**Product:** six-axis collaborative robot arm for commercial kitchens

**Who needs it and why**
- Restaurant chains can't staff their fry stations. The arm lifts, shakes and tips baskets beside the cooks, with no fence.
- Kitchen staff teach it by leading it by hand.

**Performance**
- Payload 5 kg with its centre up to 150 mm from the middle of the tool face, or 3.5 kg at 250 mm along the tool axis. Held at full stretch with no time limit.
- Reach from shoulder axis to tool face: at least 700 mm.
- Every joint: at least 100°/s. Base turn: at least 300° in all.

**Room**
- Base, with its controls but without plugs: within 320 x 320 mm. No separate control cabinet.
- Arm above the base, wrist straight: at most 180 mm across, to pass between baskets.
- Parked, with the tool off: within 250 mm of the base's upright axis and under 850 mm high.
- Mass: at most 28 kg, for two people to lift.

**Interfaces**
- Stand: four M10 on a 160 mm square; two 8 mm dowels, 188 mm apart on the centre line.
- Tool: ISO 9409-1-50-4-M6, with an 8-pin M8 socket giving 24 V.
- Outside supply: 48 V, 750 W, limited to 16 A. M12 plugs for supply, Ethernet and safety circuit.

**Environment and safety**
- IP54, 10 to 40 °C, oil spatter, wiped down daily. No cables outside the arm.
- Stops and contact with people to ISO 10218-1. The arm must not drop when power fails.
- A failed joint is repaired on site.

**Volume and making**
- 100 a year.
- We mill, turn, print, bend sheet and assemble in house. Suppliers cover castings, forgings, extrusions, mouldings, stampings, gears, springs, circuit boards, heat treatment and coatings.

## Design

**What the shoulder has to hold**

The worst case is the arm level and fully stretched, with 5 kg held 150 mm beyond the tool face. I start with links of 340 mm from shoulder to elbow and 340 mm along the forearm. The forearm is set 168 mm off the elbow axis, and the tool face is 105 mm past the wrist. Stretched, that gives 340 + √(168² + 340²) + 105 = 824 mm. The payload then puts 5 x 9.81 x 0.974 = 48 N m on the shoulder. I estimate the links' own weight at another 55, so J2 must hold about 103 N m without a time limit.

**Keeping the arm narrow**

The usual layout sets each link beside the last, so joints can fold past each other. With tubes of 114 and 112 mm, that is already 226 mm across, and the limit is 180. So I put all tubes in one plane and split each joint's drum in that plane, one half to each link. A 150 mm drum then measures 2 x (63 + 14) = 154 mm over its caps.

The price is swing, because each link needs a saddle that rides over the other's half drum. At the shoulder, saddles with sharp tips would meet at 180 - 48 - 49 = 83°. Small flats on the tips give ±90° there, ±105° at the elbow and ±75° at the wrist.

Parking decides the elbow. With the forearm in line and ±105° of swing, the wrist centre stands 379 x sin 75° = 366 mm out when the upper arm is upright. Leaning the upper arm back 30° brings the edges of the elbow and wrist drums to just over 250 mm from the base axis, on opposite sides. That misses the limit of 250, and takes up room on both sides of the base. With the forearm square to a short neck, J3 at 90° lays it back along the upper arm, with 168 - 55 - 56 = 57 mm between the tubes. Parked like that, the arm reaches 168 + 55 = 223 mm from the base axis and 640 + 131 = 771 mm high.

**Six drives**

Three arc minutes of backlash at the shoulder would move the tool 0.7 mm, so I choose strain wave gears over planetary ones. They come with a crossed roller bearing, which carries the link. Frameless 48 V motors sit behind them on hollow shafts.

With the flexspline fixed, a 100:1 gear turns the output at 101:1. At 70 percent efficiency, a 1.25 N m motor gives 88 N m through it, too little for J2. J2 therefore gets the 120:1 high-torque gear: 1.25 x 121 x 0.7 = 106 N m, rated 105, with a peak of 217.

- **J1** carries no weight on a level stand. Payload and arm come to about 7.7 kg m². Reaching 120°/s in 0.25 s takes about 65 N m, against a peak of 155.
- **J3** holds about 47 N m, rated 65.
- **J4** holds about 13 N m with the wrist bent, rated 24.
- **J5** holds 5 x 9.81 x 0.255 = 12.5 N m plus about 1.1 for the wrist itself, rated 14.
- **J6** holds 5 x 9.81 x 0.15 = 7.4 N m, rated 8.

In the load path at J2, ten M5 screws on a 77 mm circle hold the link. At an assumed 6 kN each and friction of 0.15, they carry 10 x 6 kN x 0.15 x 38.5 mm = 346 N m. The six on 104 mm that hold the module carry 281. Both exceed the 217 N m peak.

J1 to J5 have spring-applied disc brakes. The J2 brake holds 1.6 x 121 = 194 N m at the joint. The J6 barrel has no room for a disc, so a solenoid pin drops between the four teeth of a wheel. The wheel slips at 0.17 N m, or 13 to 14 N m at the flange, so a knock doesn't break the pin.

From J1 to J5 each drive is a cartridge that is run in on the bench and exchanged whole. J6 is held together by the screws that fix it to the barrel, and drives the tool flange directly. A cartridge's housing and output flange are turned from 7075-T6, as they carry the threads. Its shaft is turned from 42CrMo4 and nickel-plated.

**Links, base and covers**

The links are hollow, blended into their drums, and must stay light. Billet would mean milling a long closed bore from both ends, and 100 a year is few for die-casting tools. I sand cast them in A356 with cores, with tube walls of 3.5 to 4 mm and 2 mm of stock on machined faces. Saddles and drums are milled where they pass, so the running gap, 1.5 mm at the large drums and 1.2 at the wrist, lies between machined faces. The base frame is cast too.

Turned 6061-T6 rings close the drums. The caps are PA12, printed because their barbs and pry notches are undercut. The base shell and lid are moulded in PC-ABS V0. The tool flange is stainless, since it is washed with the tool.

For IP54, lip seals close the turning seams from J1 to J5 and a V-ring closes the tool flange. O-rings sit under the rings and round the caps, and foam gaskets at the edges of the base shell.

**Power, stops and cables**

Computer, power board and braking resistor stand in the base, on bent aluminium brackets. Stopping all axes from full speed returns up to 730 W at first, by my estimate. The 4.7 ohm resistor takes 54² / 4.7 = 620 W, and the brakes and electronics take about 70. The rest raises the bus a little above 54 V.

On a stop, two relays tell the computer at once, the drives halt and the brakes set. Half a second later two more relays cut the power to motors and brakes. Tool power stays on, so a gripper keeps its hold.

Harnesses 6 mm thick run from board to board through tubes in the hollow shafts; from J4's board on they are 4 mm. No cable runs through J6, so the joint itself can turn ±360°. Each joint has its own drive board and two encoders. Their difference, with motor current, is how the arm senses contact and a guiding hand.

**Assembly and repair**

Base, middle and distal sections are built apart, then joined along the J2 and J3 axes. The harnesses are threaded at mid-travel, and rings and caps go on last. To reach a drum joint, the fitter prises off the caps and takes out three screws per large ring or two per small one. The link and module screws are then in reach, once any drive board over them is off. Two screws in the back open the base shell.

**Check against the brief**

- **Payload:** to be tested. The holding torques lie within the ratings, but J2 has only 2 percent in hand and J5 3 percent, on estimated masses. Before release the parts must be weighed and the motors' heat at 40 °C worked out; if that uses up the margin, J2 needs a stronger motor and J5 a larger gear. The gear bearings' moment ratings must be confirmed with the supplier.
- **Reach:** met, 824 mm against 700.
- **Speed:** to be tested. The slowest joints are rated 120°/s, which is 2,420 rpm at the J2 motor.
- **Base turn:** met, 2 x 175 = 350° against 300°.
- **Base size:** met, 245 x 277 mm with the stop button, within 320 x 320; the controller is inside.
- **Width:** met, 154 mm of the 180 allowed.
- **Parking:** met, 223 mm out and 771 mm high, where the limits are 250 and 850.
- **Mass:** I estimate 21 to 24 kg, and 28 is the limit; to be weighed.
- **Stand and plugs:** met, with four M10 on a 160 mm square, two 8 mm dowel holes 188 mm apart, and M12 sockets for supply, Ethernet and safety.
- **Tool face:** met. Threads, recess, dowel hole and boss follow the standard. The boss is turned down to 63 mm, as one wide enough to cover the 76 mm seal behind it would keep off tools that centre on its outside. That leaves (63 - 50 - 6) / 2 = 3.5 mm of steel outside the threads. The 8-pin M8 socket on the barrel is fed with 24 V at 0.6 A.
- **Supply:** met. The computer holds the motors to 13.5 A in peaks. With 1.7 A for the rest that makes 15.2 A, inside the 16 A limit, and 15.2 x 48 = 730 W. At 14 A it would be 754 W, 4 too many.
- **IP54, temperature, oil and wiping:** to be tested. The bottom cover and the bolted seams at both ends of the wrist have no gasket. A bead of sealant closes all three, and must be renewed whenever they are opened. The closed base is the warm spot, and the relays there must still pull in when hot. How hot it gets in a 40 °C kitchen has to be worked out first.
- **No outside cables:** met for the arm itself. A powered tool's lead crosses J6 outside, from the socket on the barrel, so it needs slack or a smaller turn. Whether the buyer allows that lead is still to be asked; if not, the socket must move to the flange, with a cable through J6.
- **ISO 10218-1:** to be tested, contact forces and leading by hand above all. The brakes hold the arm without power. Reset needs an operator's station on the safety socket, beyond the arm's reach.
- **Repair on site:** to be tried. The modules of J1 to J5 come out whole; J6 comes apart at its gear.
- **100 a year:** the processes suit it; not costed.

One more weak spot stays open. The wrist bends only ±75°, so some poses need J4 to turn first. The restaurants must still tell us whether their basket moves leave room for that; if not, the wrist's saddles and tubes must be redrawn for more swing.

An overheated harness can start a fire. A 20 A main fuse would clear only short circuits and leave overload to the supply's 16 A limit, so the main fuse is 15 A, below the 17 A that the harness carries as far as J3 and well above the mean draw of 8 + 1.7 = 9.7 A. Peaks of 13.5 + 1.7 = 15.2 A are short, but whether the fuse stands them must be tried with the base warm. If it blows, the computer's 13.5 A limit must come down. The thinner stretch from J3 to J4 carries 11 A and has its own 10 A fuse on J3's drive board; the like boards of J1 and J2 have a plain link there, as they pass on up to 13.5 A.

design.py (build123d, millimetres) builds the pieces and their assembly, and ends with product, the parts list, where each made piece names the folder of its shop programs. Its other words: bodies: what moves as one, the first standing still; joins: how the copies of a body hold; joints: a tree, each at 0 in the pose drawn; holds_by: the pair that keeps a setting, or hand, or load; couples: gears, screws, belts and cables; cables: drawn only; order: each copy with the way it comes from, and how far; show: about six seconds of the product at work; stands: false if it is held, hung or bolted down; mounted: what a wall, door or bench holds; yearly: how many are made in a year; spec: the ratings, loads, sizes and flows of such a product; drives: what moves each axis; tools: tool points with their payload; unit: two parts of one bought reducer or screw. Part 1 of 4:

FILE: design.py
"""Six-axis collaborative kitchen arm, 5 kg payload. All tubes lie in one plane; each drum is split in that plane, one half to each link."""

import math
from collections import defaultdict
from functools import cache
from typing import NamedTuple

from build123d import *


SHOULDER_Z = 300  # floor to J2
UPPER_L = 340  # J2 to J3
ELBOW_OFFSET = 168  # J3 to the J4 axis
FORE_L = 340  # neck to J5
FLANGE_Z = 105  # J5 to the tool face
YAW, LEAN, ELBOW, PITCH = -9, 27.3, -84, -33.3
J1_SWING, J2_SWING, J3_SWING, J4_SWING, J5_SWING, J6_SWING = 175, 90, 105, 175, 75, 360  # each way; a little further, the tubes would meet at J2, J3 and J5

# Base
BASE_W = 245  # width; the depth is the same
BASE_SIDE_R, BASE_CORNER_R = 300, 40
FOOT_H, FOOT_BEVEL, FOOT_INSET = 19, 15, 0.5
FLOOR_T, RIM_T, UPSTAND_H = 5, 7, 2
PAD_Z = FOOT_H + UPSTAND_H  # top of the rim and of the faced bosses
SHELL_WALL, SHELL_PLAY = 3, 0.3
LAP_T, LAP_L, LAP_GAP, LAP_PLAY = 1.4, 4, 0.3, 0.2  # the shell's halves overlap at the sides and come off for service
TIE_X, TIE_Z, TIE_L, TIE_BOSS_D, TIE_SEAT_D, NYLON_T = 66, 108, 100, 9, 10, 0.8  # two pairs of spacers join them
GASKET_T, GASKET_GAP = 2, 1.35  # closed-cell foam, squeezed by a third
LID_DRAFT = 0.5
LID_SEAM_Z, LID_TOP_Z, LID_BEVEL, COLLAR_FLARE = 156, 184, 4, 19
J1_SEAM_Z, ROLL_GAP = 207, 3  # J1 and J4 show the same gap
SEAM_RING_T, SEAM_RING_INSET = 1.6, 2.5
SEAM_RAMP_L, SEAM_RAMP_D = 3, 2.2  # leads a seal's lip on to the ring's sleeve
J1_Z = 105  # back of the J1 flexspline
TOWER_D, TOWER_TOP_D, TOWER_WALL, TOWER_RING_D, TOWER_RING_H = 136, 129, 4.5, 160, 8
TOWER_CABLE_D, TOWER_CABLE_Z, GROMMET_Y, GROMMET_GRIP = 16, 30, 67.6, 6.4
COVER_D, COVER_T, COVER_SINK, COVER_PCD = 152, 1.5, 3.5, 143
STAND_SQUARE, STAND_DOWELS = 160, [(0, -94), (0, 94)]  # four M10 and two 8 H7 for the stand
PILLAR_X, PILLAR_Y, PILLAR_L, LID_BOSS_D, LID_RIB_T, LID_RIB_W = 52, 95, 140, 9, 1.8, 8
PANEL_W, PANEL_H, PANEL_T, PANEL_R, PANEL_Y, PANEL_Z, PANEL_EDGE = 100, 116, 2, 4, 125, 88, 5  # on the back
PANEL_HOLE, SOCKET_PITCH, SOCKET_Z, BUTTON_Z, STOP_Z = 16.2, 26, -34, -4, 30  # a palm on the stop button clears the plugs
BUTTON_TRAVEL, KEY_TURN = 1.5, 90  # of the brake release button, and of the key switch that arms it
PANEL_STOP_D, INSERT_L = 6.5, 6  # the panel is drawn down on four stops
BRACKET_W, BRACKET_H, BRACKET_FOOT, BRACKET_T, BRACKET_X = 104, 126, 24, 2, 75
BRACKET_SCREW_X, BRACKET_SCREW_Y = 16, 40
CARD_W, CARD_H, CARD_HOLES, CARD_Z, CARD_RISE = 100, 80, (92, 72), 54, 6  # computer and power board
POWER_EXTRA = 22  # the power board and its bracket reach so much further toward the front
RESISTOR_Z, RESISTOR_HOLES = 111, [(-19.85, -10.7), (19.85, 10.7)]
RESISTOR_OHMS = 4.7  # takes what all axes return in a stop from full speed
SPREADER, PAD_T = (60, 50), 1  # the computer's heat goes through a pad into its bracket and the frame
BOARD_T = 1.6
POWER_SOCKETS = {"supply": (44, -18), "stop": (43, 2), "safety": (43, 20), "release": (28.5, 35), "resistor": (10, 33), "thermal": (-33, 35),
                 "harness": (14, -30), "signals": (34, -35), "computer": (-65, 20)}
POWER_PEGS = [POWER_SOCKETS["supply"], POWER_SOCKETS["harness"]]  # Micro-Fit 3.0 headers

# Links
TURRET_D, UPPER_D, NECK_D, FORE_D, KNUCKLE_D, BARREL_D = 114, 112, 82, 110, 90, 87
TURRET_BLEND, UPPER_BLEND, NECK_BLEND, WRIST_BLEND = 4, 6, 8, 4
TUBE_WALL = 3.5
NECK_DRAFT = 1  # on the pattern of the neck's half drum
TURRET_SLEEVE_D, TURRET_SEAL, TURRET_RING_L = 97, (100, 110, 6), 13  # inside the collar
TURRET_BORE, TURRET_PCD, TURRET_FLANGE_T = 72, 85, 15  # its bolting flange
PLATE_D, PLATE_PCD, PLATE_BORE, PLATE_T, PLATE_RIM_T, PLATE_CLAMP, PLATE_SCREWS = 136, 126, 64, 9, 7, 3.7, 8  # clamps the turret, face to face, on the J1 flange
BASE_RIM_T = 6  # of that flange
J4_SEAM = 80  # this and the next are measured forward from the neck
REAR_END, REAR_ARCH, REAR_CAP_T, REAR_CAP_D = -124, 8, 7, 104
REAR_LIP_D, REAR_LIP_END, REAR_CATCH_D, REAR_SEAL_U = 98, -107, 101, -114  # the rear cap seals in this lip and snaps behind it
REAR_MOUTH_D, REAR_RAMP_ANGLE, REAR_RAMP_END, REAR_RAMP_R = 100, 20, -115.5, 1  # leads its O-ring into the lip, all round the arch (ISO 3601-2)
J4_U, SUPPORT_U = 18.5, 60  # back of the J4 flexspline and of the support bearing
SUPPORT_BEARING, FORE_SEAL, FORE_SLEEVE_D = (80, 100, 10), (85, 100, 6), 79.96  # the bearing is bonded on
SUPPORT_FLOAT = 0.5  # behind its outer ring, which slides in its seat and leaves all thrust to the gear's bearing
CONE_START, CONE_END, WRIST_SEAM = 230, 266, 273
WRIST_PILOT_D, WRIST_PILOT_H, WRIST_BORE, WRIST_PCD, KNUCKLE_FLANGE_T = 38, 3, 32, 50, 8
BARREL_END, BAND_END, BAND_BEVEL = 72, 90, 5
BAND_SPIGOT_D, BAND_SPIGOT_H, BARREL_FLANGE_T = 78, 6, 7
BARREL_BORE, BARREL_FLOOR = 58, 52.7  # machined room for the J6 motor and its reader
SOCKET_D, SOCKET_L, SOCKET_COLLAR, SOCKET_SINK, TOOL_SOCKET_Z = 9.5, 11, 13, 2, 51  # M8 tool socket, sunk in the barrel's side
FLANGE_BACK, FLANGE_RIM_END, FLANGE_BOSS_D = 91, 96, 63
TOOL_PCD, TOOL_RECESS_D, TOOL_RECESS_H, TOOL_THREAD_L = 50, 31.5, 6, 6.5  # ISO 9409-1-50-4-M6
TOOL_SEAL, TOOL_SEAL_ROOM = (68.5, 76, 8.6), (78, 8)  # a V-ring as sold, and its recess: stretched 2 percent on the gear's fixed ring, with its lip bent back 0.6

# Shop sizes
STOCK = 2  # on the machined faces of castings
SEAM = 1  # between two half drums
WEB_T, CLAMP_T = 7, 6  # a module's mounting web as cast, and under the screw heads
SLIP, BOND, TIGHT = 0.02, 0.04, 0.01  # play of a pilot and of a bonded seat; oversize of a journal (k5)
BREAK = 0.4  # lead-in chamfer
DOWEL_D, DOWEL_L = 4, 10
DOWEL_SEAT = DOWEL_D - 0.02  # the hole that holds it
DOWEL_SLOT_W, DOWEL_FLOAT = DOWEL_D + 0.05, 0.5  # a radial slot that takes it, and its room each way: the pilot centres and the dowel only clocks
CORD, CORD_GAP, CORD_GROOVE = 1.5, 1.2, 2.1  # O-rings on faces
CAP_CORD, CAP_CORD_GAP, CAP_CORD_GROOVE = 2, 1.55, 2.7  # and round the caps
FINE_CORD, FINE_CORD_GAP, FINE_CORD_GROOVE = 1, 0.8, 1.4  # and on the circular splines
THREAD_PITCH = {2: 0.4, 2.5: 0.45, 3: 0.5, 4: 0.7, 5: 0.8, 6: 1, 10: 1.5}
CLEARANCE = {2: 2.4, 2.5: 2.9, 3: 3.4, 4: 4.5, 5: 5.5}
HEAD_D = {2: 3.8, 2.5: 4.5, 3: 5.5, 4: 7, 5: 8.5}  # ISO 4762
KEY = {2: 1.5, 2.5: 2, 3: 2.5, 4: 3, 5: 4}
SPOT_D = {3: 6.5, 4: 8, 5: 10}

# Joint modules: z runs along the axis toward the output, from the back of the flexspline
BOARD_ANGLES, BRAKE_ANGLES, LEAD_ANGLE = (75, 180, 285), (0, 120, 240), 37.5
STANDOFF_H, READER_T, TRACK_T, LIP_T = 10, 1, 1.5, 1.5
WASHER_T, WASHER_H, PRELOAD = 0.5, 1, 90  # N; the cam's thrust at peak torque is 64 in J4, 50 in J5 and 26 in J6
RETAINER_BORE, RETAINER_D, RETAINER_T, RETAINER_PCD, RETAINER_NIP = 33.5, 50, 1.5, 43.5, 0.1  # in J1 to J3 it reaches 174 N, so their rear bearing is held both ways
CIRCLIP_T, CIRCLIP_SLOT, CIRCLIP_SINK, CIRCLIP_LUG, CIRCLIP_BACK = 1.2, 1.3, 1.1, 4.4, 3  # DIN 471, 24 and 25
CIRCLIP_ROOM = 33.2  # DIN 471: the 24 ring, spread over its shaft
MOUNT_H, BRAKE_PILOT_H, MOUNT_READER_ANGLES = 6, 1.5, (98, 210, 325)  # the ring that centres an encoder reader
GEAR_PILOT_H, SKIRT_H, SPIGOT_H, UNDER_HEAD = 2, 3, 3, 4
BRAKE_HUB_L, HUB_LIP = 4.2, 0.8
BRAKE_FLOAT = 0.5  # a brake disc slides so far each way on its flats, so that both its faces are clamped
HUB_LAND_D, HUB_LAND_T = 13.6, 0.5  # the inner step of the small encoder hub's lip
TAIL_GAP, TAIL_FLOAT = 0.5, 0.35  # an output tube slides in its tail bearing: room to its encoder ring, and in J6 to its shoulder
WHEEL_D, WHEEL_T, WHEEL_WEB, WHEEL_ROOT_D, TOOTH_W, TOOTH_R, TEETH = 46, 1.5, 1, 38.8, 5, 1.5, 4  # the J6 pin brake
CLUTCH_D, CLUTCH_WASHER_T, CLUTCH_PLAY = 31, 0.4, 0.1  # its friction washers
CLUTCH_SPRING, CLUTCH_FORCE = (24.4, 30.6, 0.3, 0.8), 40  # bore, diameter, thickness, fitted height; N. The wheel slips at 0.17 N m, which is 13 N m at the flange
READER_ANGLES, PIN_BRAKE_ANGLES, READER_EDGE = (15, 165), (235, 305), -7
LEAD_SLOT_ANGLE, LEAD_SLOT_W, LEAD_SLOT_H = 210, 5, 6


def stacked(j):
    """Works out where the parts of a module follow each other along its axis."""
    j.z_face = j.gear_h + j.output_t
    j.z_cam = j.gear_h - j.spline_h - j.cam_hub
    j.z_front = j.carrier_relief - j.carrier_t  # back of the sprung bearing
    j.z_stack = j.z_front - j.air - j.coil_h - j.stack
    j.z_rotor = j.z_stack - j.overhang
    j.z_wall = j.z_stack - j.coil_h - j.air
    j.z_head = j.gear_h + j.tube_seat
    if j.pin_brake:
        j.z_web = j.z_rotor - 2 * CLUTCH_WASHER_T - CLUTCH_SPRING[3] - WHEEL_WEB
        j.z_clip = j.z_web - CLUTCH_WASHER_T - CIRCLIP_T
        j.z_brake = j.z_tube = j.z_track = j.z_clip - TRACK_T
        j.z_reader = j.z_track - 1
    else:
        j.z_clip = j.z_wall - j.bearing[2] - CIRCLIP_T
        j.z_back = j.z_wall - j.bearing[2] - j.lip_t
        j.z_flats = j.z_back + BRAKE_FLOAT
        j.z_brake = j.z_back - j.brake_h
        j.z_track = j.z_brake - 0.5 - TRACK_T
        j.z_tube = j.z_track - TAIL_GAP - TRACK_T
        j.z_reader = j.z_brake - MOUNT_H
        j.z_board = j.z_brake - STANDOFF_H
    j.z_tail = j.z_tube + TRACK_T + TAIL_GAP  # the sealed bearing between shaft and output tube
    j.z_end = j.z_track if j.pin_brake else j.z_tail + j.tail_bearing[2] + HUB_LIP
    return j


@stacked
class Large:
    """J1, J2 and J3: size 25 gear, motor 70 x 18."""
    name, family = "Large", "Large"
    gear_d, ring_h, gear_h, hat_t, pitch_d = 110, 22, 34, 3, 63.5
    spline_d, spline_h, gear_pcd, spline_pcd, count, thread = 85, 10, 102, 77, 12, 4
    gear_screw, spline_screw = 30, 20
    stator_d, stack, coil_h, gap_d, rotor_bore, rim, overhang = 70, 18, 5, 51, 40, 2, 2
    bearing, shoulder_d, nose_d, flats, shaft_bore = (25, 37, 7), 28.5, 24, 22.4, 20
    flange_d, flange_t, can_d, carrier_d, carrier_t = 115, 9, 78, 94, 3
    mount_pcd, mount_count, mount_thread, mount_screw = 104, 6, 5, 14
    output_d, output_t, spigot_d, dowel_r, link_screw, radial_screw = 90, 11, 40, 27, 16, None
    tube_d, tube_bore, tube_seat, tube_head = 17, 14.5, 7, 2
    tail_bearing, track_bore, air, cam_hub, pin_brake = (17, 23, 4), 28, 1, 0, False
    lip_d, lip_t, circlip, carrier_relief, inner_track_bore = 34.4, 3, 25, 0, 16.2
    brake_d, brake_h, brake_pcd, brake_thread, brake_screw = 72, 14, 62, 3, 25
    lead_r, lead_d, track_d, inner_track_d = 30, 6, 48, 32
    board_d, board_bore, board_flats = 96, 20, None
    sockets = {"in": (23, -2), "signals in": (33, 12), "out": (-19.5, 26), "signals out": (1, 18), "motor": (10, -20), "brake": (41, -14), "encoder": (31, 24)}
    harness_d, phase_t, plug_l = 6, 2, 16


@stacked
class Small:
    """J5: size 14 gear, motor 50 x 8."""
    name, family = "Small", "Small"
    gear_d, ring_h, gear_h, hat_t, pitch_d = 70, 16.5, 23.5, 2.4, 35.6
    spline_d, spline_h, gear_pcd, spline_pcd, count, thread = 50, 6, 64, 44, 8, 3
    gear_screw, spline_screw = 22, 16
    stator_d, stack, coil_h, gap_d, rotor_bore, rim, overhang = 50, 8, 4, 35, 26, 1.6, 2
    bearing, shoulder_d, nose_d, flats, shaft_bore = (17, 26, 5), 19.5, 16, 15, 13
    flange_d, flange_t, can_d, carrier_d, carrier_t = 75, 7, 56, 58, 2.5
    mount_pcd, mount_count, mount_thread, mount_screw = 66, 4, 4, 12
    output_d, output_t, spigot_d, dowel_r, link_screw, radial_screw = 56, 8, 24, 22, 10, None
    tube_d, tube_bore, tube_seat, tube_head = 12, 10, 6, 2
    tail_bearing, track_bore, air, cam_hub, pin_brake = (12, 18, 4), 20, 1, 0, False
    lip_d, lip_t, circlip, carrier_relief, inner_track_bore = 22, LIP_T, None, 0, 11.6
    brake_d, brake_h, brake_pcd, brake_thread, brake_screw = 52, 11, 44, 2.5, 20
    lead_r, lead_d, track_d, inner_track_d = 21, 4, 34, 21
    board_d, board_bore, board_flats = 76, 14, (29, 30)
    sockets = {"in": (22, -4), "signals in": (24.5, 8.5), "out": (-9.5, 11.5), "signals out": (4, 12.5), "motor": (-5, -14.5), "brake": (15, -24), "encoder": (22, 19.5)}
    harness_d, phase_t, plug_l = 4, 1.4, 6


@stacked
class Medium(Small):
    """J4: size 17 gear, motor 50 x 14; bearings, brake, encoders and board as in J5."""
    name = "Medium"
    gear_d, ring_h, gear_h, hat_t, pitch_d = 80, 19, 26.5, 3, 43.2
    spline_d, spline_h, gear_pcd, spline_pcd, count = 60, 6.5, 74, 54, 12
    gear_screw, stack = 25, 14
    flange_d, carrier_d, mount_pcd, mount_count = 85, 68, 76, 6
    output_d, output_t, link_screw, radial_screw = 66, 9, None, 12


@stacked
class Tool(Small):
    """J6: size 14 gear, motor 50 x 5, pin brake; both shaft bearings lie inside the flexspline, and no cable passes."""
    name, pin_brake = "Tool", True
    gear_screw, stack, coil_h, overhang, cam_hub, output_t = 30, 5, 3, 1, 1, 9
    circlip, carrier_relief, inner_track_bore = 24, 1, 9
    tail_bearing, track_bore, tail_flats, inner_track_d, reader_pcd = (10, 15, 4), 24, 22.6, 20, 52.4
    tube_bore, tube_seat, tube_head = 7, 1, 8  # its closed head is screwed into the flange
    sockets = {**Small.sockets, "in": Small.sockets["out"], "signals in": Small.sockets["signals out"], "tool": (24.5, 1)}


J6_Z = FLANGE_Z - Tool.z_face  # back of the J6 flexspline, from J5


class BigDrum:
    """Shoulder and elbow. z runs from the split toward a half's cap, x toward its tube."""
    name, module = "Large", Large
    d, half, bevel, rim_d, cap_d, dish, gap = 150, 63, 14, 127, 117, 2.5, 1.5
    wall, pilot_d, pilot_h, seal = 4, 136, 3, (115, 130, 6)
    lug_r, lug_angles, window, link_clamp = 53, (60, 180, 300), (46.5, 61, 22), 6.5
    ear_w, room_d = 14, 131  # of its ring


class WristDrum:
    name, module = "Small", Small
    d, half, bevel, rim_d, cap_d, dish, gap = 98, 51, 8, 85, 79, 1.5, 1.2
    wall, pilot_d, pilot_h, seal = 3.5, 88, 4, (75, 85, 5)
    lug_r, lug_angles, window, link_clamp = 34.8, (90, 270), (29.5, 41, 24), 4
    ear_w, room_d = 8, 77


CAP_T, CAP_SKIRT, SKIRT_T, CAP_PLAY, RING_LUG_W, RING_LUG_H = 2, 9, 1.2, 0.2, 8, 7
EAR_T, EAR_TIP, EAR_R, LEDGE_T = 3, 3.5, 5, 1.5
CAP_MOUTH = 2.2  # the V between ring and cap, down which a blade finds the pry notch
PRY_W, PRY_H, PRY_LIP, PRY_DEPTH, PRY_ANGLE = 10, 1.5, 1.2, 3, 25  # under the cap's rim, beside a barb
BARB, BARB_W, BARB_L = 0.5, 8, 2.5  # four on each cap; their 45 degree backs hold some 200 N together, and let go one by one when the cap is prised
PIN_RELIEF_D, PIN_RELIEF_H, PIN_RELIEF_X = 14, 2, -1.3  # in the barrel's web, under the soldered pins of the J6 motor socket
CLIP_X, CLIP_Z = 30, 8  # holds the harness on the output web of a large drum


class Half(NamedTuple):
    """A half drum on its link's tube; its saddle clears the other link's tube over the joint's swing. Saddle and drum are both milled, as one runs over the other."""
    drum: type
    plane: Plane
    drives: bool  # it holds the motor; the other half is bolted to the output
    tube_d: float
    blend: float
    other_d: float
    swing: float
    tip_r: float = 0  # milled between the saddle's arc and its flats, to clear the other link's cast blend


def half_plane(z, toward, side):
    return Plane((0, 0, z), x_dir=(0, 0, toward), z_dir=(0, side, 0))


NEAR, FAR = -1, 1
TURRET_HALF = Half(BigDrum, half_plane(0, -1, NEAR), True, TURRET_D, TURRET_BLEND, UPPER_D, J2_SWING)
SHOULDER_HALF = Half(BigDrum, half_plane(0, 1, FAR), False, UPPER_D, UPPER_BLEND, TURRET_D, J2_SWING)
ELBOW_HALF = Half(BigDrum, half_plane(UPPER_L, -1, NEAR), True, UPPER_D, UPPER_BLEND, NECK_D, J3_SWING, tip_r=NECK_BLEND)
NECK_HALF = Half(BigDrum, half_plane(0, 1, FAR), False, NECK_D, NECK_BLEND, UPPER_D, J3_SWING)
KNUCKLE_HALF = Half(WristDrum, half_plane(0, -1, FAR), True, KNUCKLE_D, WRIST_BLEND, BARREL_D, J5_SWING)
BARREL_HALF = Half(WristDrum, half_plane(0, 1, NEAR), False, BARREL_D, WRIST_BLEND, KNUCKLE_D, J5_SWING)
FORE_PLANE = Plane((0, 0, ELBOW_OFFSET), x_dir=(0, 0, 1), z_dir=(-1, 0, 0))  # the forearm's axis on the rear forearm
TURRET_PLANE = Plane.XY.offset(-SHOULDER_Z)  # the floor, seen from the turret
PANEL_PLANE = Plane((0, PANEL_Y, PANEL_Z), x_dir=(-1, 0, 0), z_dir=(0, 1, 0))
SOCKET_PLANE = Plane((BARREL_D / 2, 0, TOOL_SOCKET_Z), x_dir=(0, 1, 0), z_dir=(1, 0, 0))  # on the barrel
BRACKET_PLANE = Plane((BRACKET_T, 0, 0), x_dir=(0, 1, 0), z_dir=(1, 0, 0))  # the face of a bracket that carries its board


# ---------------------------------------------------------------- features used throughout

UP = (Align.CENTER, Align.CENTER, Align.MIN)
DOWN = (Align.CENTER, Align.CENTER, Align.MAX)
ADD, CUT = Mode.ADD, Mode.SUBTRACT


def polar(r, angle):
    return r * math.cos(math.radians(angle)), r * math.sin(math.radians(angle))


def circle(pcd, count, start=None):
    """Places on a bolt circle, half a pitch off the x axis unless told otherwise."""
    return [polar(pcd / 2, (180 / count if start is None else start) + 360 * k / count) for k in range(count)]


def corners(x, y):
    return [(x, y), (-x, y), (-x, -y), (x, -y)]


def back(z):
    """A face at height z that looks down."""
    return Plane((0, 0, z), x_dir=(1, 0, 0), z_dir=(0, 0, -1))


def chamfered(profile):
    """(diameter, z) corners as (radius, z) points; a third number is that corner's chamfer."""
    points = [Vector(p[0] / 2, p[1]) for p in profile]
    out = []
    for k, (p, given) in enumerate(zip(points, profile)):
        ends = (points[k - 1], points[(k + 1) % len(points)])
        out += [p + (q - p).normalized() * given[2] for q in ends] if len(given) > 2 else [p]
    return [(p.X, p.Y) for p in out]


def turned(profile, mode=ADD, on=Plane.XY, arc=360):
    """Revolves a closed profile of (diameter, z) about the plane's z axis."""
    section = Face(Wire.make_polygon([on.from_local_coords((r, 0, z)) for r, z in chamfered(profile)]))
    revolve(section, Axis(on.origin, on.z_dir), arc, mode=mode)


def disc(d, z0, z1, mode=ADD, on=Plane.XY, at=((0, 0),)):
    with Locations(on.offset(min(z0, z1))), Locations(*at):
        Cylinder(d / 2, abs(z1 - z0), align=UP, mode=mode)


def ring_profile(bore, d, z0, z1, edge=BREAK):
    return [(bore, z1, edge), (d, z1, edge), (d, z0, edge), (bore, z0, edge)]


def arm(r0, r1, angle, w, z0, z1, mode=ADD, on=Plane.XY):
    """A radial lug with round ends, from r0 to r1."""
    with Locations(on.offset(z0) * Rot(0, 0, angle) * Pos((r0 + r1) / 2, 0, 0)):
        Box(r1 - r0, w, z1 - z0, align=UP, mode=mode)
    disc(w, z0, z1, mode, on, [polar(r0, angle), polar(r1, angle)])


class Holes(NamedTuple):
    """A pattern of like holes, going in against the z of their face."""
    name: str
    face: Plane
    spots: list
    d: float
    depth: float
    kind: str = "drilled"  # or tapped, reamed, counterbored
    through: bool = True
    sink: float = 0  # diameter of a countersink
    flat: bool = False  # made with a flat-bottom drill, where there is no room for a point

    @property
    def drill_d(self):
        return {"tapped": self.d - THREAD_PITCH.get(self.d, 0), "reamed": round(self.d - 0.2, 1)}.get(self.kind, self.d)

    @property
    def drill_depth(self):
        return self.depth + (0 if self.through else {"tapped": (1.7 if self.flat else 3) * THREAD_PITCH.get(self.d, 0), "reamed": 1}.get(self.kind, 0))

    def places(self, sunk=0):
        return [self.face.location * Pos(x, y, -sunk) for x, y in self.spots]


def drill(*patterns):
    for h in patterns:
        disc(h.d, -h.depth, 0.5 if h.sink else 0, CUT, h.face, h.spots)
        if h.drill_depth > h.depth:
            disc(h.drill_d, -h.drill_depth, 0, CUT, h.face, h.spots)
        if h.sink:
            with Locations(*h.places(h.sink / 2)):
                Cone(0, h.sink / 2 + 0.5, h.sink / 2 + 0.5, align=UP, mode=CUT)


class DowelSlot(NamedTuple):
    """At a radius on its face's x axis, and long toward the pilot."""
    face: Plane
    r: float
    depth: float
    through: bool = True


def cut_slot(slot):
    with BuildSketch(slot.face) as outline:
        with Locations((slot.r, 0)):
            SlotCenterToCenter(2 * DOWEL_FLOAT, DOWEL_SLOT_W)
    extrude(outline.sketch, -slot.depth, mode=CUT)


def radial(name, d, z, count, *sizes, on=Plane.XY, **more):
    """Holes round a diameter d, pointing at the axis."""
    return [Holes(name, Plane(on.location * Rot(0, 0, 360 * k / count) * Pos(d / 2, 0, z) * Rot(0, 90, 0)), [(0, 0)], *sizes, **more) for k in range(count)]


def seats(name, face, spots, thread, sunk, thick):
    """Screw holes through a wall, with a counterbore or spot face."""
    return [Holes(f"{name} seats", face, spots, SPOT_D[thread], sunk, "counterbored", False), Holes(f"{name} holes", face.offset(-sunk), spots, CLEARANCE[thread], thick - sunk)]


def moved(plane, onto):
    return Plane(onto.location * plane.location)


# ---------------------------------------------------------------- made parts of the joint modules

def gear_spots(j):
    return circle(j.gear_pcd, j.count)


def mount_spots(j):
    return circle(j.mount_pcd, j.mount_count)


def link_spots(j):
    if j is Large:  # one between every two spline screws, except in line with the harness
        return [(x, y) for x, y in circle(j.spline_pcd, j.count, 0) if abs(y) > j.harness_d]
    return circle(j.spline_pcd, j.mount_count)


def board_spots(j):
    return [polar(j.brake_pcd / 2, a) for a in BOARD_ANGLES]


def brake_spots(j):
    return [polar(j.brake_pcd / 2, a) for a in BRAKE_ANGLES]


def reader_spots(j):
    return [polar(j.brake_pcd / 2, a) for a in MOUNT_READER_ANGLES]


RETAINER_SPOTS = circle(RETAINER_PCD, 3)


def motor_bores(j):
    """From the room for the rear end windings up to the carrier's recess."""
    coil_d = j.stator_d - 2 * j.rim + 1.4
    return [(coil_d, j.z_stack), (j.stator_d + BOND, j.z_stack), (j.stator_d + BOND, -j.carrier_t, BREAK), (j.carrier_d, -j.carrier_t), (j.carrier_d, 0, BREAK), (j.gear_d + SLIP, 0)]


def housing_profile(j):
    """Its back has a recess that centres the brake."""
    bores, seat, can, brake = motor_bores(j), j.bearing[1], j.can_d - 0.6, j.brake_d + SLIP
    pilot_end, rim, wall = -j.flange_t - WEB_T - 1, j.z_back - BRAKE_PILOT_H, j.z_wall - RETAINER_NIP * (j is Large)
    return [(j.gear_d + SLIP, GEAR_PILOT_H, BREAK), (j.flange_d, GEAR_PILOT_H, 0.8), (j.flange_d, -j.flange_t, BREAK), (j.can_d - SLIP, -j.flange_t),
            (j.can_d - SLIP, pilot_end), (can, pilot_end - 1), (can, rim, 0.6), (brake, rim, BREAK), (brake, j.z_back), (j.lip_d, j.z_back, BREAK),
            (j.lip_d, j.z_back + j.lip_t), (seat, j.z_back + j.lip_t), (seat, wall, BREAK), (bores[0][0], wall), *bores]


def housing_holes(j):
    flange, wall = back(-j.flange_t), back(j.z_back)
    retainer = [Holes("retainer screws", wall, RETAINER_SPOTS, 3, j.z_wall - j.z_back, "tapped")] * (j is Large)
    return [Holes("gear screws", flange, gear_spots(j), j.thread, j.flange_t, "tapped"),
            Holes("mount screws", flange, mount_spots(j), j.mount_thread, j.flange_t, "tapped"),
            Holes("dowel", flange, [(j.mount_pcd / 2, 0)], DOWEL_SEAT, j.flange_t, "reamed"),
            Holes("brake screws", wall, brake_spots(j), j.brake_thread, j.z_wall - j.z_back, "tapped"),
            Holes("motor leads", wall, [polar(j.lead_r, -LEAD_ANGLE)], j.lead_d, j.z_wall - j.z_back), *retainer]


@cache
def make_motor_housing(j):
    with BuildPart() as housing:
        turned(housing_profile(j))
        drill(*housing_holes(j))
    return housing.part


@cache
def make_bearing_retainer():
    """Clamps the outer ring of a large module's rear bearing on the housing's lip."""
    with BuildPart() as retainer:
        disc(RETAINER_D, 0, RETAINER_T)
        disc(RETAINER_BORE, 0, RETAINER_T, CUT)
        disc(CLEARANCE[3], 0, RETAINER_T, CUT, at=RETAINER_SPOTS)
    return retainer.part


def carrier_profile(j):
    seat, floor = j.bearing[1], j.z_front + j.bearing[2] + WASHER_H
    groove = j.carrier_d - 2 * CORD_GROOVE
    relief = [(j.stator_d, -j.carrier_t, 0.2), (j.stator_d, j.z_front)] if j.carrier_relief else []  # over the end windings
    plate = [(seat + 5, 0), (groove, 0), (groove, -CORD_GAP), (j.carrier_d - SLIP, -CORD_GAP), (j.carrier_d - SLIP, -j.carrier_t, BREAK), *relief, (seat, j.z_front, BREAK), (seat, floor)]
    if j is Tool:  # a seat at each end of its hub
        top, shoulder = j.z_cam - 0.5, j.z_cam - j.bearing[2]
        return [(seat, top, BREAK), (seat + 5, top, BREAK), *plate, (seat - 4, floor), (seat - 4, shoulder), (seat, shoulder)]
    return [(seat - 6, floor + LIP_T, BREAK), (seat + 5, floor + LIP_T, BREAK), *plate, (seat - 6, floor)]


@cache
def make_bearing_carrier(j):
    with BuildPart() as carrier:
        turned(carrier_profile(j))
    return carrier.part


def shaft_profile(j):
    nose, journal, seat = j.nose_d - BOND, j.bearing[0] + TIGHT, j.rotor_bore - BOND
    collar = j.z_stack + j.stack + j.overhang
    front = [(j.shaft_bore, j.gear_h - 1, 0.2), (nose, j.gear_h - 1, 0.3), (nose, j.z_cam), (journal, j.z_cam, 0.2), (journal, j.z_front), (j.shoulder_d, j.z_front),
             (j.shoulder_d, collar + 1.5), (seat + 3, collar + 1.5, 0.3), (seat + 3, collar, 0.3), (seat, collar)]
    if j is Tool:
        tail, recess, bore, floor = j.track_bore - BOND, j.inner_track_d + 0.6, j.tail_bearing[1] + BOND, j.z_tail + j.tail_bearing[2]
        return front + [(seat, j.z_rotor, 0.2), (tail, j.z_rotor), (tail, j.z_end, 0.2), (recess, j.z_end, 0.2), (recess, j.z_tail), (bore, j.z_tail, 0.3), (bore, floor), (j.shaft_bore, floor)]
    return front + [(seat, j.z_rotor, 0.3), (j.shoulder_d, j.z_rotor), (j.shoulder_d, j.z_wall), (journal, j.z_wall), (journal, j.z_flats, 0.2), (nose, j.z_flats), (nose, j.z_end, 0.3), (j.shaft_bore, j.z_end, 0.2)]


def shaft_flats(j):
    """From, to, across and on which diameter: for the cam, and for the brake."""
    return [(j.z_cam, j.gear_h - 1, j.flats, j.nose_d), (j.z_end, j.z_rotor, j.tail_flats, j.track_bore) if j is Tool else (j.z_end, j.z_flats, j.flats, j.nose_d)]


@cache
def make_motor_shaft(j):
    with BuildPart() as shaft:
        turned(shaft_profile(j))
        if j.circlip:
            floor, over = j.circlip - CIRCLIP_SINK, j.circlip + 1
            turned([(floor, j.z_clip), (over, j.z_clip), (over, j.z_clip + CIRCLIP_SLOT), (floor, j.z_clip + CIRCLIP_SLOT)], CUT)
        for z0, z1, across, d in shaft_flats(j):
            with Locations(*[(0, side * (across - BOND + 4) / 2, z0) for side in (-1, 1)]):
                Box(d, 4, z1 - z0, align=UP, mode=CUT)
    return shaft.part


def hub_profile(j):
    """From z = 0, its rear face. Its lip is bonded on the shaft's end, and shuts the gaps beside the flats."""
    d, seat, track = j.nose_d + 6, j.tail_bearing[1] + BOND, j.track_bore - BOND
    top, floor, lip = j.z_back - BRAKE_HUB_L - BRAKE_FLOAT - j.z_track, j.z_end - j.z_track, seat - 2.5
    land = [(lip, floor)] if j is Large else [(lip, floor - HUB_LAND_T), (HUB_LAND_D, floor - HUB_LAND_T), (HUB_LAND_D, floor)]
    return [(j.nose_d, top, 0.3), (d, top, 0.3), (d, TRACK_T), (track, TRACK_T), (track, 0, 0.2), (seat, 0, 0.3), (seat, floor - HUB_LIP), (lip, floor - HUB_LIP), *land, (j.nose_d, floor)]


@cache
def make_encoder_hub(j):
    """On the shaft's tail. It carries the motor's encoder ring, and the bearing that steadies the output tube and shuts in the gear's grease."""
    with BuildPart() as hub:
        turned(hub_profile(j))
    return hub.part


def mount_profile(j):
    """From z = 0, the brake's back."""
    d, pilot, bore, rim = j.can_d - 0.6, j.brake_d + SLIP, j.brake_pcd - 9, -MOUNT_H - READER_T
    return [(pilot, BRAKE_PILOT_H, 0.3), (d, BRAKE_PILOT_H, 0.3), (d, rim, 0.6), (pilot, rim, 0.3), (pilot, -MOUNT_H), (bore, -MOUNT_H, 0.2), (bore, 0, 0.2), (pilot, 0)]


def standoff_hole(j):
    return j.brake_thread + 3.8


def mount_slot(j):
    """For the leads of motor and brake: from, to and width."""
    w = j.lead_d + 2
    return j.brake_pcd / 2 - 9, (j.brake_d - w) / 2 - 0.2, w


def reader_mount_holes(j):
    face, sunk = back(-MOUNT_H), brake_seat(j) - j.z_reader

    def behind(spots):
        return [(x, -y) for x, y in spots]

    return [Holes("brake screw seats", face, brake_spots(j), HEAD_D[j.brake_thread] + 0.7, sunk, "counterbored", False),
            Holes("brake screw holes", face.offset(-sunk), brake_spots(j), CLEARANCE[j.brake_thread], MOUNT_H - sunk),
            Holes("standoffs", face, behind(board_spots(j)), standoff_hole(j), MOUNT_H), Holes("reader screws", face, behind(reader_spots(j)), 2, MOUNT_H, "tapped")]


@cache
def make_reader_mount(j):
    """Centred on the brake and held by its screws; it centres the encoder reader by the rim. The drive board's standoffs pass through both, and touch neither."""
    near, far, w = mount_slot(j)
    with BuildPart() as mount:
        turned(mount_profile(j))
        arm(near, far, LEAD_ANGLE, w, -MOUNT_H, 0, CUT)
        drill(*reader_mount_holes(j))
    return mount.part


def wheel_profile():
    """Dished, so that its teeth and the pin stay 2 from the end windings."""
    j, top, rim = Tool, Tool.z_web + WHEEL_WEB, Tool.z_brake + WHEEL_T
    foot = WHEEL_ROOT_D - 0.4
    return [(j.track_bore, top, 0.2), (foot - 2 * (top - rim), top), (foot, rim), (WHEEL_D, rim), (WHEEL_D, j.z_brake), (j.track_bore, j.z_brake)]


WHEEL_RECESSES = [("washer and circlip", CIRCLIP_ROOM, Tool.z_web), ("the encoder ring", Tool.track_d + 1, Tool.z_clip + 0.3)]  # what for, diameter and floor


def make_brake_wheel():
    """The pin stops one of its teeth; the shaft can slip in it, between two friction washers."""
    with BuildPart() as wheel:
        turned(wheel_profile())
        for _, d, floor in WHEEL_RECESSES:
            disc(d, Tool.z_brake, floor, CUT)
        with BuildSketch(Plane.XY.offset(Tool.z_brake)) as star:
            Circle(WHEEL_ROOT_D / 2)
            with PolarLocations(0, TEETH, 180 / TEETH):
                Rectangle(WHEEL_D, TOOTH_W, align=(Align.MIN, Align.CENTER))
            fillet([v for v in star.vertices() if math.hypot(v.X, v.Y) < WHEEL_D / 2 and abs(v.Y) > 0.01], TOOTH_R)
        extrude(amount=Tool.z_rotor - Tool.z_brake, mode=Mode.INTERSECT)
    return wheel.part


@cache
def make_friction_washer():
    """Keyed on the flats of the J6 shaft: one on each side of the brake wheel, and one behind the spring."""
    with BuildPart() as washer:
        with BuildSketch():
            Circle(CLUTCH_D / 2)
            with BuildSketch(mode=CUT):
                Circle((Tool.track_bore + CLUTCH_PLAY) / 2)
                Rectangle(CLUTCH_D, Tool.tail_flats + CLUTCH_PLAY, mode=Mode.INTERSECT)
        extrude(amount=CLUTCH_WASHER_T)
    return washer.part


def output_profile(j, base=False):
    """base: with the rim and the wider spigot that take the turret's plate."""
    spigot, d = PLATE_BORE if base else j.spigot_d, j.output_d - SLIP
    top, skirt, pocket, under = j.z_face + SPIGOT_H, j.gear_h - SKIRT_H, spigot - 6, j.z_face - BASE_RIM_T
    rim = [(PLATE_D, j.z_face, 0.8), (PLATE_D, under, BREAK), (d, under)] if base else [(d, j.z_face, 0.8)]
    return [(pocket, top, 1), (spigot - SLIP, top, 0.6), (spigot - SLIP, j.z_face), *rim, (d, skirt, BREAK),
            (j.spline_d + SLIP, skirt, BREAK), (j.spline_d + SLIP, j.gear_h), (j.tube_d + BOND, j.gear_h, BREAK), (j.tube_d + BOND, j.z_head, BREAK), (pocket, j.z_head)]


def spline_holes(j):
    return seats("spline screw", Plane.XY.offset(j.z_face), circle(j.spline_pcd, j.count), j.thread, j.output_t - UNDER_HEAD, j.output_t)


def output_holes(j):
    face = Plane.XY.offset(j.z_face)
    link = [Holes("link screws", face, link_spots(j), j.mount_thread, j.output_t, "tapped"), Holes("dowel", face, [(j.dowel_r, 0)], DOWEL_SEAT, j.output_t, "reamed")]
    return spline_holes(j) + (link if j.link_screw else [])


def output_rim_holes(j):
    """For the sleeve of a roll joint."""
    return radial("sleeve screws", j.output_d, j.z_face - j.output_t / 2, j.mount_count, j.mount_thread, 8.5, "tapped", False) if j.radial_screw else []


@cache
def make_output_flange(j):
    with BuildPart() as flange:
        turned(output_profile(j))
        drill(*output_holes(j), *output_rim_holes(j))
    return flange.part


PLATE_SPOTS, TURRET_SPOTS = circle(PLATE_PCD, PLATE_SCREWS), circle(TURRET_PCD, PLATE_SCREWS)


def base_flange_holes():
    face = Plane.XY.offset(Large.z_face)
    return spline_holes(Large) + [Holes("plate screws", face, PLATE_SPOTS, CLEARANCE[5], BASE_RIM_T), Holes("dowel", face, [(PLATE_PCD / 2, 0)], DOWEL_SEAT, BASE_RIM_T, "reamed")]


def make_base_output_flange():
    with BuildPart() as flange:
        turned(output_profile(Large, base=True))
        drill(*base_flange_holes())
    return flange.part

def plate_profile():
    top, land = PLATE_T + SPIGOT_H, TURRET_SLEEVE_D + 3
    return [(PLATE_BORE, top, BREAK), (TURRET_BORE - SLIP, top, 0.6), (TURRET_BORE - SLIP, PLATE_T), (land, PLATE_T), (land + 4, PLATE_RIM_T), (PLATE_D, PLATE_RIM_T, 0.8), (PLATE_D, 0, BREAK), (PLATE_BORE, 0, 0.6)]


def plate_holes():
    under = back(0)
    return [*seats("turret screw", under, TURRET_SPOTS, 5, PLATE_T - PLATE_CLAMP, PLATE_T), Holes("plate screws", under, PLATE_SPOTS, 5, PLATE_RIM_T, "tapped"),
            Holes("turret dowel", under, [(TURRET_PCD / 2, 0)], DOWEL_SEAT, PLATE_T, "reamed")]


PLATE_SLOT = DowelSlot(back(0), PLATE_PCD / 2, PLATE_RIM_T)


def make_turret_plate():
    """Screwed under the turret once the lid is on its neck; its rim stands out past the gear, where a driver reaches from below."""
    with BuildPart() as plate:
        turned(plate_profile())
        drill(*plate_holes())
        cut_slot(PLATE_SLOT)
    return plate.part


def tube_profile(j):
    d, seat, step = j.tube_d - SLIP, j.inner_track_bore - SLIP, j.z_tube + TRACK_T
    end = [(j.tail_bearing[0] - SLIP, step), (seat, step), (seat, j.z_tube, 0.2)]  # the encoder ring stops on a shoulder of its own
    if j is Tool:
        shoulder, floor = j.z_tail + j.tail_bearing[2] + TAIL_FLOAT, j.z_head - j.tube_head
        return [(0, j.z_head), (d, j.z_head, 0.3), (d, shoulder), (end[0][0], shoulder), *end, (j.tube_bore, j.z_tube), (j.tube_bore, floor - 1.3), (0, floor)]
    top, head = j.z_head + j.tube_head, j.tube_d + 4
    return [(j.tube_bore, top, 1), (head, top, BREAK), (head, j.z_head, BREAK), (d, j.z_head), *end, (j.tube_bore, j.z_tube, 0.3)]


def tube_holes(j):
    return [Holes("tube screw", Plane.XY.offset(j.z_head), [(0, 0)], 3, j.tube_head + 1, "tapped")] if j is Tool else []


@cache
def make_output_tube(j):
    with BuildPart() as tube:
        turned(tube_profile(j))
        drill(*tube_holes(j))
    return tube.part


def can_spots(angles, side=1):
    """On the back of the J6 housing; side -1: as seen from behind."""
    return [polar(Tool.reader_pcd / 2, side * a) for a in angles]


def band_profile():
    j, seam, top = Tool, BARREL_END - J6_Z, BAND_END - J6_Z
    bores, foot, seal_floor = motor_bores(j), seam - BAND_SPIGOT_H, FLANGE_BACK - J6_Z - TOOL_SEAL_ROOM[1]
    return [(TOOL_SEAL_ROOM[0], top, 0.3), (TOOL_SEAL_ROOM[0] + 3, top), (BARREL_D, top - BAND_BEVEL), (BARREL_D, seam, BREAK), (BAND_SPIGOT_D - SLIP, seam),
            (BAND_SPIGOT_D - SLIP, foot, BREAK), (j.can_d, foot), (j.can_d, j.z_reader, BREAK), (bores[0][0], j.z_reader, 0.2), *bores,
            (j.gear_d + SLIP, seal_floor, BREAK), (TOOL_SEAL_ROOM[0], seal_floor)]


def band_holes():
    foot = BARREL_END - BAND_SPIGOT_H - J6_Z
    return [Holes("gear screws", back(foot), gear_spots(Tool), CLEARANCE[Tool.thread], -foot),
            Holes("reader and brake screws", back(Tool.z_reader), can_spots(READER_ANGLES + PIN_BRAKE_ANGLES, -1), 2, 3.7, "tapped", False)]


def make_wrist_band():
    """The black band is the J6 motor housing."""
    with BuildPart() as band:
        turned(band_profile())
        arm(Tool.stator_d / 2 - LEAD_SLOT_W, Tool.can_d / 2 + LEAD_SLOT_W, LEAD_SLOT_ANGLE, LEAD_SLOT_W, Tool.z_reader, Tool.z_reader + LEAD_SLOT_H, CUT)
        drill(*band_holes())
    return band.part


def tool_flange_profile():
    j, rear, rim = Tool, FLANGE_BACK - J6_Z, FLANGE_RIM_END - J6_Z
    floor, heads = j.z_face - TOOL_RECESS_H, j.gear_h - SKIRT_H
    return [(TOOL_RECESS_D, j.z_face, BREAK), (FLANGE_BOSS_D, j.z_face, 0.8), (FLANGE_BOSS_D, rim), (BARREL_D, rim, 0.6), (BARREL_D, rear, 0.6),
            (j.gear_d + 1, rear, 0.3), (j.gear_d + 1, heads), (j.spline_d + SLIP, heads, BREAK), (j.spline_d + SLIP, j.gear_h), (j.tube_d, j.gear_h),
            (j.tube_d, j.z_head), (0, j.z_head), (0, floor), (TOOL_RECESS_D, floor)]


def tool_flange_holes():
    face = Plane.XY.offset(Tool.z_face)  # ISO 9409-1-50-4-M6; blind, as the gear lies behind
    return spline_holes(Tool) + [Holes("tool screws", face, circle(TOOL_PCD, 4), 6, TOOL_THREAD_L, "tapped", False, flat=True),
                                 Holes("tool dowel", face, [(TOOL_PCD / 2, 0)], 6, TOOL_RECESS_H, "reamed", False)]


def tube_screw_hole():
    floor = Tool.z_face - TOOL_RECESS_H
    return Holes("tube screw", Plane.XY.offset(floor), [(0, 0)], CLEARANCE[3], floor - Tool.z_head, sink=2.24 * 3 + 0.2)


def make_tool_flange():
    with BuildPart() as flange:
        turned(tool_flange_profile())
        drill(*tool_flange_holes(), tube_screw_hole())
    return flange.part


TURRET_RING = (TURRET_SLEEVE_D, TURRET_SEAL[0], TURRET_D, TURRET_RING_L)
FOREARM_RING = (FORE_SLEEVE_D, FORE_SEAL[0], FORE_D, J4_SEAM + ROLL_GAP / 2 - SUPPORT_U - SUPPORT_BEARING[2])  # it reaches the support bearing


def seam_ring_profile(bore, sleeve, tube_d, length):
    d = tube_d - 2 * SEAM_RING_INSET
    return [(bore + BOND, 0, 0.5), (d, 0, 0.3), (d, -SEAM_RING_T), (sleeve, -SEAM_RING_T), (sleeve, SEAM_RAMP_L - length), (sleeve - SEAM_RAMP_D, -length), (bore + BOND, -length)]


def make_seam_ring(*sizes):
    """The bright slinger ring in the gap of a roll joint; the seal's lip runs on its polished sleeve."""
    with BuildPart() as ring:
        turned(seam_ring_profile(*sizes))
    return ring.part


# ---------------------------------------------------------------- half drums

def saddle_outline(h, grow=0):
    """The saddle's arc about the joint's axis, with a flat at each tip where the other tube stops short of it."""
    r = h.drum.d / 2 + h.drum.gap + grow
    tip = 90 - h.swing + math.degrees(math.acos((h.other_d / 2 + h.drum.gap + grow) / r))
    x, y = polar(r, tip)
    run = (r - y) / math.sin(math.radians(h.swing))
    dx, dy = polar(run, 180 - h.swing)
    return r, (x, y), (x + dx, y + dy)


def saddle_face(h, z, grow=0):
    r, (x, y), (far_x, far_y) = saddle_outline(h, grow)
    with BuildSketch(h.plane.offset(z), mode=Mode.PRIVATE) as room:
        with BuildLine():
            ThreePointArc((x, -y), (r, 0), (x, y))
            Polyline((x, y), (far_x, far_y), (-r, far_y), (-r, -far_y), (far_x, -far_y), (x, -y))
        make_face()
        if h.tip_r and not grow:
            fillet(room.vertices().sort_by_distance((0, 0, 0))[:2], h.tip_r)
    return room.sketch


def saddle(h, z0, z1, grow=0):
    extrude(saddle_face(h, z0, grow), z1 - z0, dir=h.plane.z_dir, mode=CUT)


def whole_drum(h, draft=0):
    """Both halves, so that the blend runs right round the tube."""
    d, slope = h.drum, 2 * math.tan(math.radians(draft))
    rim = d.d - slope * d.half / 2
    length = h.tube_d / 2 + h.blend + 1 if draft else d.half
    turned([(0, -length), (rim + slope * (d.half + length), -length), (rim, d.half), (0, d.half)], on=moved(Plane.XY.rotated((0, 0, 180)), h.plane))


def blend(part, near, reach, radius):
    """Rounds the curve where two tubes meet."""
    curves = [e for e in part.edges() if e.geom_type not in (GeomType.LINE, GeomType.CIRCLE) and (e @ 0.5 - near).length < reach]
    fillet(curves, radius)


def lug_floor(d):
    return d.half - d.pilot_h


def output_web(d):
    """Inner and outer face of the web that is bolted to a module's output; the outer one as cast."""
    inner = d.module.flange_t - SEAM / 2 + d.module.z_face
    return inner, inner + WEB_T + (d is BigDrum)


def opening_z(h):
    """Where the drum's wall opens into the tube."""
    return SEAM / 2 + (WEB_T if h.drives else h.drum.seal[2] + 6.5)


def half_room(h):
    """The cored room of a half drum."""
    d, j = h.drum, h.drum.module
    bore, bead, floor = d.d - 2 * d.wall, d.pilot_d - 3, lug_floor(d)
    if h.drives:
        hub, web = j.can_d - 2 * STOCK, opening_z(h)
        wall = [(hub, -STOCK - 1), (hub, web), (bore, web), (bore, floor - 7), (bead, floor - 3)]
    else:
        (inner, outer), hub, shoulder = output_web(d), j.spigot_d - 2 * STOCK, j.flange_d + 5
        seat, mouth = SEAM / 2 + d.seal[2] - STOCK, opening_z(h)
        wall = [(d.seal[1] - 3, -STOCK - 1), (d.seal[1] - 3, seat), (shoulder, seat + 1), (shoulder, mouth - 3), (bore, mouth), (bore, inner + 1, 2.5),
                (j.output_d + 6, inner + 1), (j.output_d + 1, inner - 1.5), (hub, inner - 1.5), (hub, outer), (bead, outer)]
    with BuildPart() as room:
        turned([(0, -STOCK - 1), *wall, (bead, d.half + STOCK + 3), (0, d.half + STOCK + 3)], on=h.plane)
        for angle in d.lug_angles:
            if h.drives or outer < floor:
                arm(d.lug_r, d.d / 2, angle, RING_LUG_W, floor - RING_LUG_H if h.drives else outer - 1, floor + 1.5, CUT, h.plane)
        if h is BARREL_HALF:
            disc(7, outer - 1, floor + 1.5, CUT, h.plane, board_spots(j))
        if not h.drives:
            near, far, wide = d.window
            with BuildSketch(h.plane.offset(inner - 3)):
                with Locations(((near + far) / 2, 0)):
                    RectangleRounded(far - near, wide, 5)
            extrude(amount=outer - inner + 4)
    return room.part


def open_into(h):
    """Ends a tube's bore at the saddle's wall on one side, and in the half drum on the other."""
    d = h.drum
    saddle(h, -d.half, SEAM / 2 + d.wall, d.wall)
    disc(d.d, 0, opening_z(h), CUT, h.plane)
    disc(d.d - 2 * d.wall - 1, 0, d.half, CUT, h.plane)
    add(half_room(h))


def mount_holes(j, web):
    """In the web that carries a module; web is its face toward the module, x as the module's."""
    rear = moved(back(-WEB_T), web)
    return seats("mount screw", rear, mount_spots(j), j.mount_thread, WEB_T - CLAMP_T, WEB_T) + [Holes("mount dowel", web, [(j.mount_pcd / 2, 0)], DOWEL_D, WEB_T, "reamed")]


def half_holes(h):
    d, j = h.drum, h.drum.module
    floor = h.plane.offset(lug_floor(d))
    lugs = [polar(d.lug_r, a) for a in d.lug_angles]
    if h.drives:
        return mount_holes(j, moved(back(SEAM / 2), h.plane)) + [Holes("ring screws", floor, lugs, 3, RING_LUG_H, "tapped")]
    inner, outer = output_web(d)
    holes = [Holes("ring screws", floor, lugs, 3, lug_floor(d) - inner + 1.5, "tapped"), Holes("link dowel", moved(back(inner), h.plane), [(j.dowel_r, 0)], DOWEL_D, outer - inner, "reamed")]
    if h is BARREL_HALF:  # its web also carries the J6 drive board
        return holes + seats("link screw", h.plane.offset(outer), link_spots(j), j.mount_thread, outer - inner - d.link_clamp, outer - inner) + [Holes("board screws", floor, board_spots(j), j.brake_thread, lug_floor(d) - inner, "tapped")]
    return holes + [Holes("link screws", floor, link_spots(j), CLEARANCE[j.mount_thread], d.link_clamp)]


def machine_half(h):
    d, j = h.drum, h.drum.module
    saddle(h, -d.half - 1, SEAM / 2)
    floor = lug_floor(d)
    turned([(0, floor), (d.pilot_d, floor), (d.pilot_d, d.half - BREAK), (d.pilot_d + 2 * BREAK, d.half), (0, d.half)], CUT, h.plane)
    if h.drives:
        turned([(0, SEAM / 2), (j.can_d + 1.2, SEAM / 2), (j.can_d, SEAM / 2 + 0.6), (j.can_d, opening_z(h) + 1), (0, opening_z(h) + 1)], CUT, h.plane)
    else:
        inner, outer = output_web(d)
        seat = SEAM / 2 + d.seal[2]
        turned([(0, SEAM / 2), (d.seal[1] + 1.2, SEAM / 2), (d.seal[1], SEAM / 2 + 0.6), (d.seal[1], seat), (0, seat)], CUT, h.plane)
        turned([(0, inner - 2), (j.output_d + 6, inner - 2), (j.output_d + 6, inner), (j.spigot_d + 1.2, inner), (j.spigot_d, inner + 0.6), (j.spigot_d, outer + 1), (0, outer + 1)], CUT, h.plane)
    drill(*half_holes(h))


# ---------------------------------------------------------------- links

PLATE_Z = J1_Z + Large.z_face
TURRET_FOOT, TURRET_NECK = PLATE_Z + PLATE_T, J1_SEAM_Z + ROLL_GAP / 2
REAR_FRONT, FORE_REAR = J4_SEAM - ROLL_GAP / 2, J4_SEAM + ROLL_GAP / 2
J4_WEB, FORE_FOOT, FORE_SEAT = J4_U - Medium.flange_t, J4_U + Medium.gear_h - SKIRT_H, J4_U + Medium.z_face
FORE_HUB_D, SUPPORT_FLOOR = SUPPORT_BEARING[0] - 2, SUPPORT_U - SUPPORT_FLOAT
ARCH_R = round((FORE_D ** 2 / 4 + REAR_ARCH ** 2) / (2 * REAR_ARCH))
REAR_RAMP_START = REAR_RAMP_END - (REAR_MOUTH_D - REAR_LIP_D) / 2 / math.tan(math.radians(REAR_RAMP_ANGLE))
KNUCKLE_END, BARREL_SEAT = WRIST_SEAM - FORE_L, BARREL_END - BAND_SPIGOT_H


def sleeve_holes(j, d, z, on):
    """Countersunk, for the screws that hold a sleeve on an output flange."""
    return radial("sleeve screws", d, z - j.output_t / 2, j.mount_count, CLEARANCE[j.mount_thread], (d - j.output_d) / 2 + 0.5, on=on, sink=2.24 * j.mount_thread + 0.2)


@cache
def turret_skin():
    with BuildPart() as skin:
        disc(TURRET_D, TURRET_NECK, SHOULDER_Z, on=TURRET_PLANE)
        whole_drum(TURRET_HALF)
        blend(skin, Vector(), BigDrum.d, TURRET_BLEND)
    return skin.part


@cache
def turret_room():
    socket, bore, flange = TURRET_BORE - 2 * STOCK, TURRET_D - 2 * TUBE_WALL, TURRET_FOOT + TURRET_FLANGE_T
    with BuildPart() as room:
        turned([(0, TURRET_FOOT - STOCK - 3), (socket, TURRET_FOOT - STOCK - 3), (socket, TURRET_FOOT + SPIGOT_H + 1), (TURRET_BORE + 3, TURRET_FOOT + SPIGOT_H + 4), (TURRET_BORE + 3, flange - 2), (TURRET_PCD, flange),
                (TURRET_SLEEVE_D - 7, flange + 3), (TURRET_SLEEVE_D - 7, TURRET_NECK + 3), (bore, TURRET_NECK + 8), (bore, SHOULDER_Z), (0, SHOULDER_Z)], on=TURRET_PLANE)
        open_into(TURRET_HALF)
    return room.part


TURRET_SOLE = moved(back(TURRET_FOOT), TURRET_PLANE)
TURRET_SLOT = DowelSlot(TURRET_SOLE, TURRET_PCD / 2, DOWEL_L / 2 + 1, through=False)


def turret_holes():
    return [Holes("turret screws", TURRET_SOLE, TURRET_SPOTS, 5, 10, "tapped", False)]


def make_turret():
    with BuildPart() as turret:
        add(turret_skin())
        turned([(0, TURRET_FOOT), (TURRET_SLEEVE_D, TURRET_FOOT, 0.8), (TURRET_SLEEVE_D, TURRET_NECK), (0, TURRET_NECK)], on=TURRET_PLANE)
        add(turret_room(), mode=CUT)
        machine_half(TURRET_HALF)
        turned([(0, TURRET_FOOT), (TURRET_BORE + 1.2, TURRET_FOOT), (TURRET_BORE, TURRET_FOOT + 0.6), (TURRET_BORE, TURRET_FOOT + SPIGOT_H + 4), (0, TURRET_FOOT + SPIGOT_H + 4)], CUT, TURRET_PLANE)
        drill(*turret_holes())
        cut_slot(TURRET_SLOT)
    return turret.part


@cache
def upper_arm_skin():
    with BuildPart() as skin:
        disc(UPPER_D, 0, UPPER_L)
        for h in (SHOULDER_HALF, ELBOW_HALF):
            whole_drum(h)
            blend(skin, h.plane.origin, BigDrum.d, UPPER_BLEND)
    return skin.part


@cache
def upper_arm_room():
    with BuildPart() as room:
        disc(UPPER_D - 2 * TUBE_WALL, 0, UPPER_L)
        open_into(SHOULDER_HALF)
        open_into(ELBOW_HALF)
    return room.part


def make_upper_arm():
    with BuildPart() as link:
        add(upper_arm_skin())
        add(upper_arm_room(), mode=CUT)
        machine_half(SHOULDER_HALF)
        machine_half(ELBOW_HALF)
    return link.part


@cache
def rear_forearm_skin(draft=0):
    with BuildPart() as skin:
        disc(NECK_D, 0, ELBOW_OFFSET)
        disc(FORE_D, REAR_END, REAR_FRONT, on=FORE_PLANE)
        blend(skin, FORE_PLANE.origin, FORE_D, NECK_BLEND)
        whole_drum(NECK_HALF, draft)
        blend(skin, Vector(), BigDrum.d / 2 + NECK_D / 4, NECK_BLEND)
    return skin.part


@cache
def rear_forearm_room():
    bore, hub, lip, seat = FORE_D - 2 * TUBE_WALL, Medium.can_d - 2 * STOCK, REAR_LIP_D - 3, SUPPORT_BEARING[1] - 3
    with BuildPart() as room:
        disc(NECK_D - 2 * TUBE_WALL - 1, 0, ELBOW_OFFSET)
        disc(bore - 1, -FORE_D, FORE_D, CUT, FORE_PLANE)
        open_into(NECK_HALF)
        turned([(0, REAR_END - STOCK - 3), (lip, REAR_END - STOCK - 3), (lip, REAR_LIP_END + STOCK), (bore, REAR_LIP_END + STOCK), (bore, J4_WEB - CLAMP_T - STOCK, 3), (hub, J4_WEB - CLAMP_T - STOCK), (hub, J4_WEB + 1.5),
                (Medium.flange_d + 1, J4_WEB + 1.5), (Medium.flange_d + 6, J4_WEB - 1), (bore, J4_WEB - 1, 2), (bore, SUPPORT_U - 9), (seat - 3, SUPPORT_U - 4), (seat - 3, SUPPORT_U + 1.5), (seat, SUPPORT_U + 1.5),
                (seat, REAR_FRONT + STOCK + 3), (0, REAR_FRONT + STOCK + 3)], on=FORE_PLANE)
    return room.part


def arch(grow=0, mode=Mode.INTERSECT, on=Plane.XY):
    """The round that the forearm's rear end follows, seen from the side."""
    with Locations(on.location * Pos(0, 0, REAR_END + ARCH_R) * Rot(90, 0, 0)):
        Cylinder(ARCH_R + grow, 4 * ARCH_R, mode=mode)
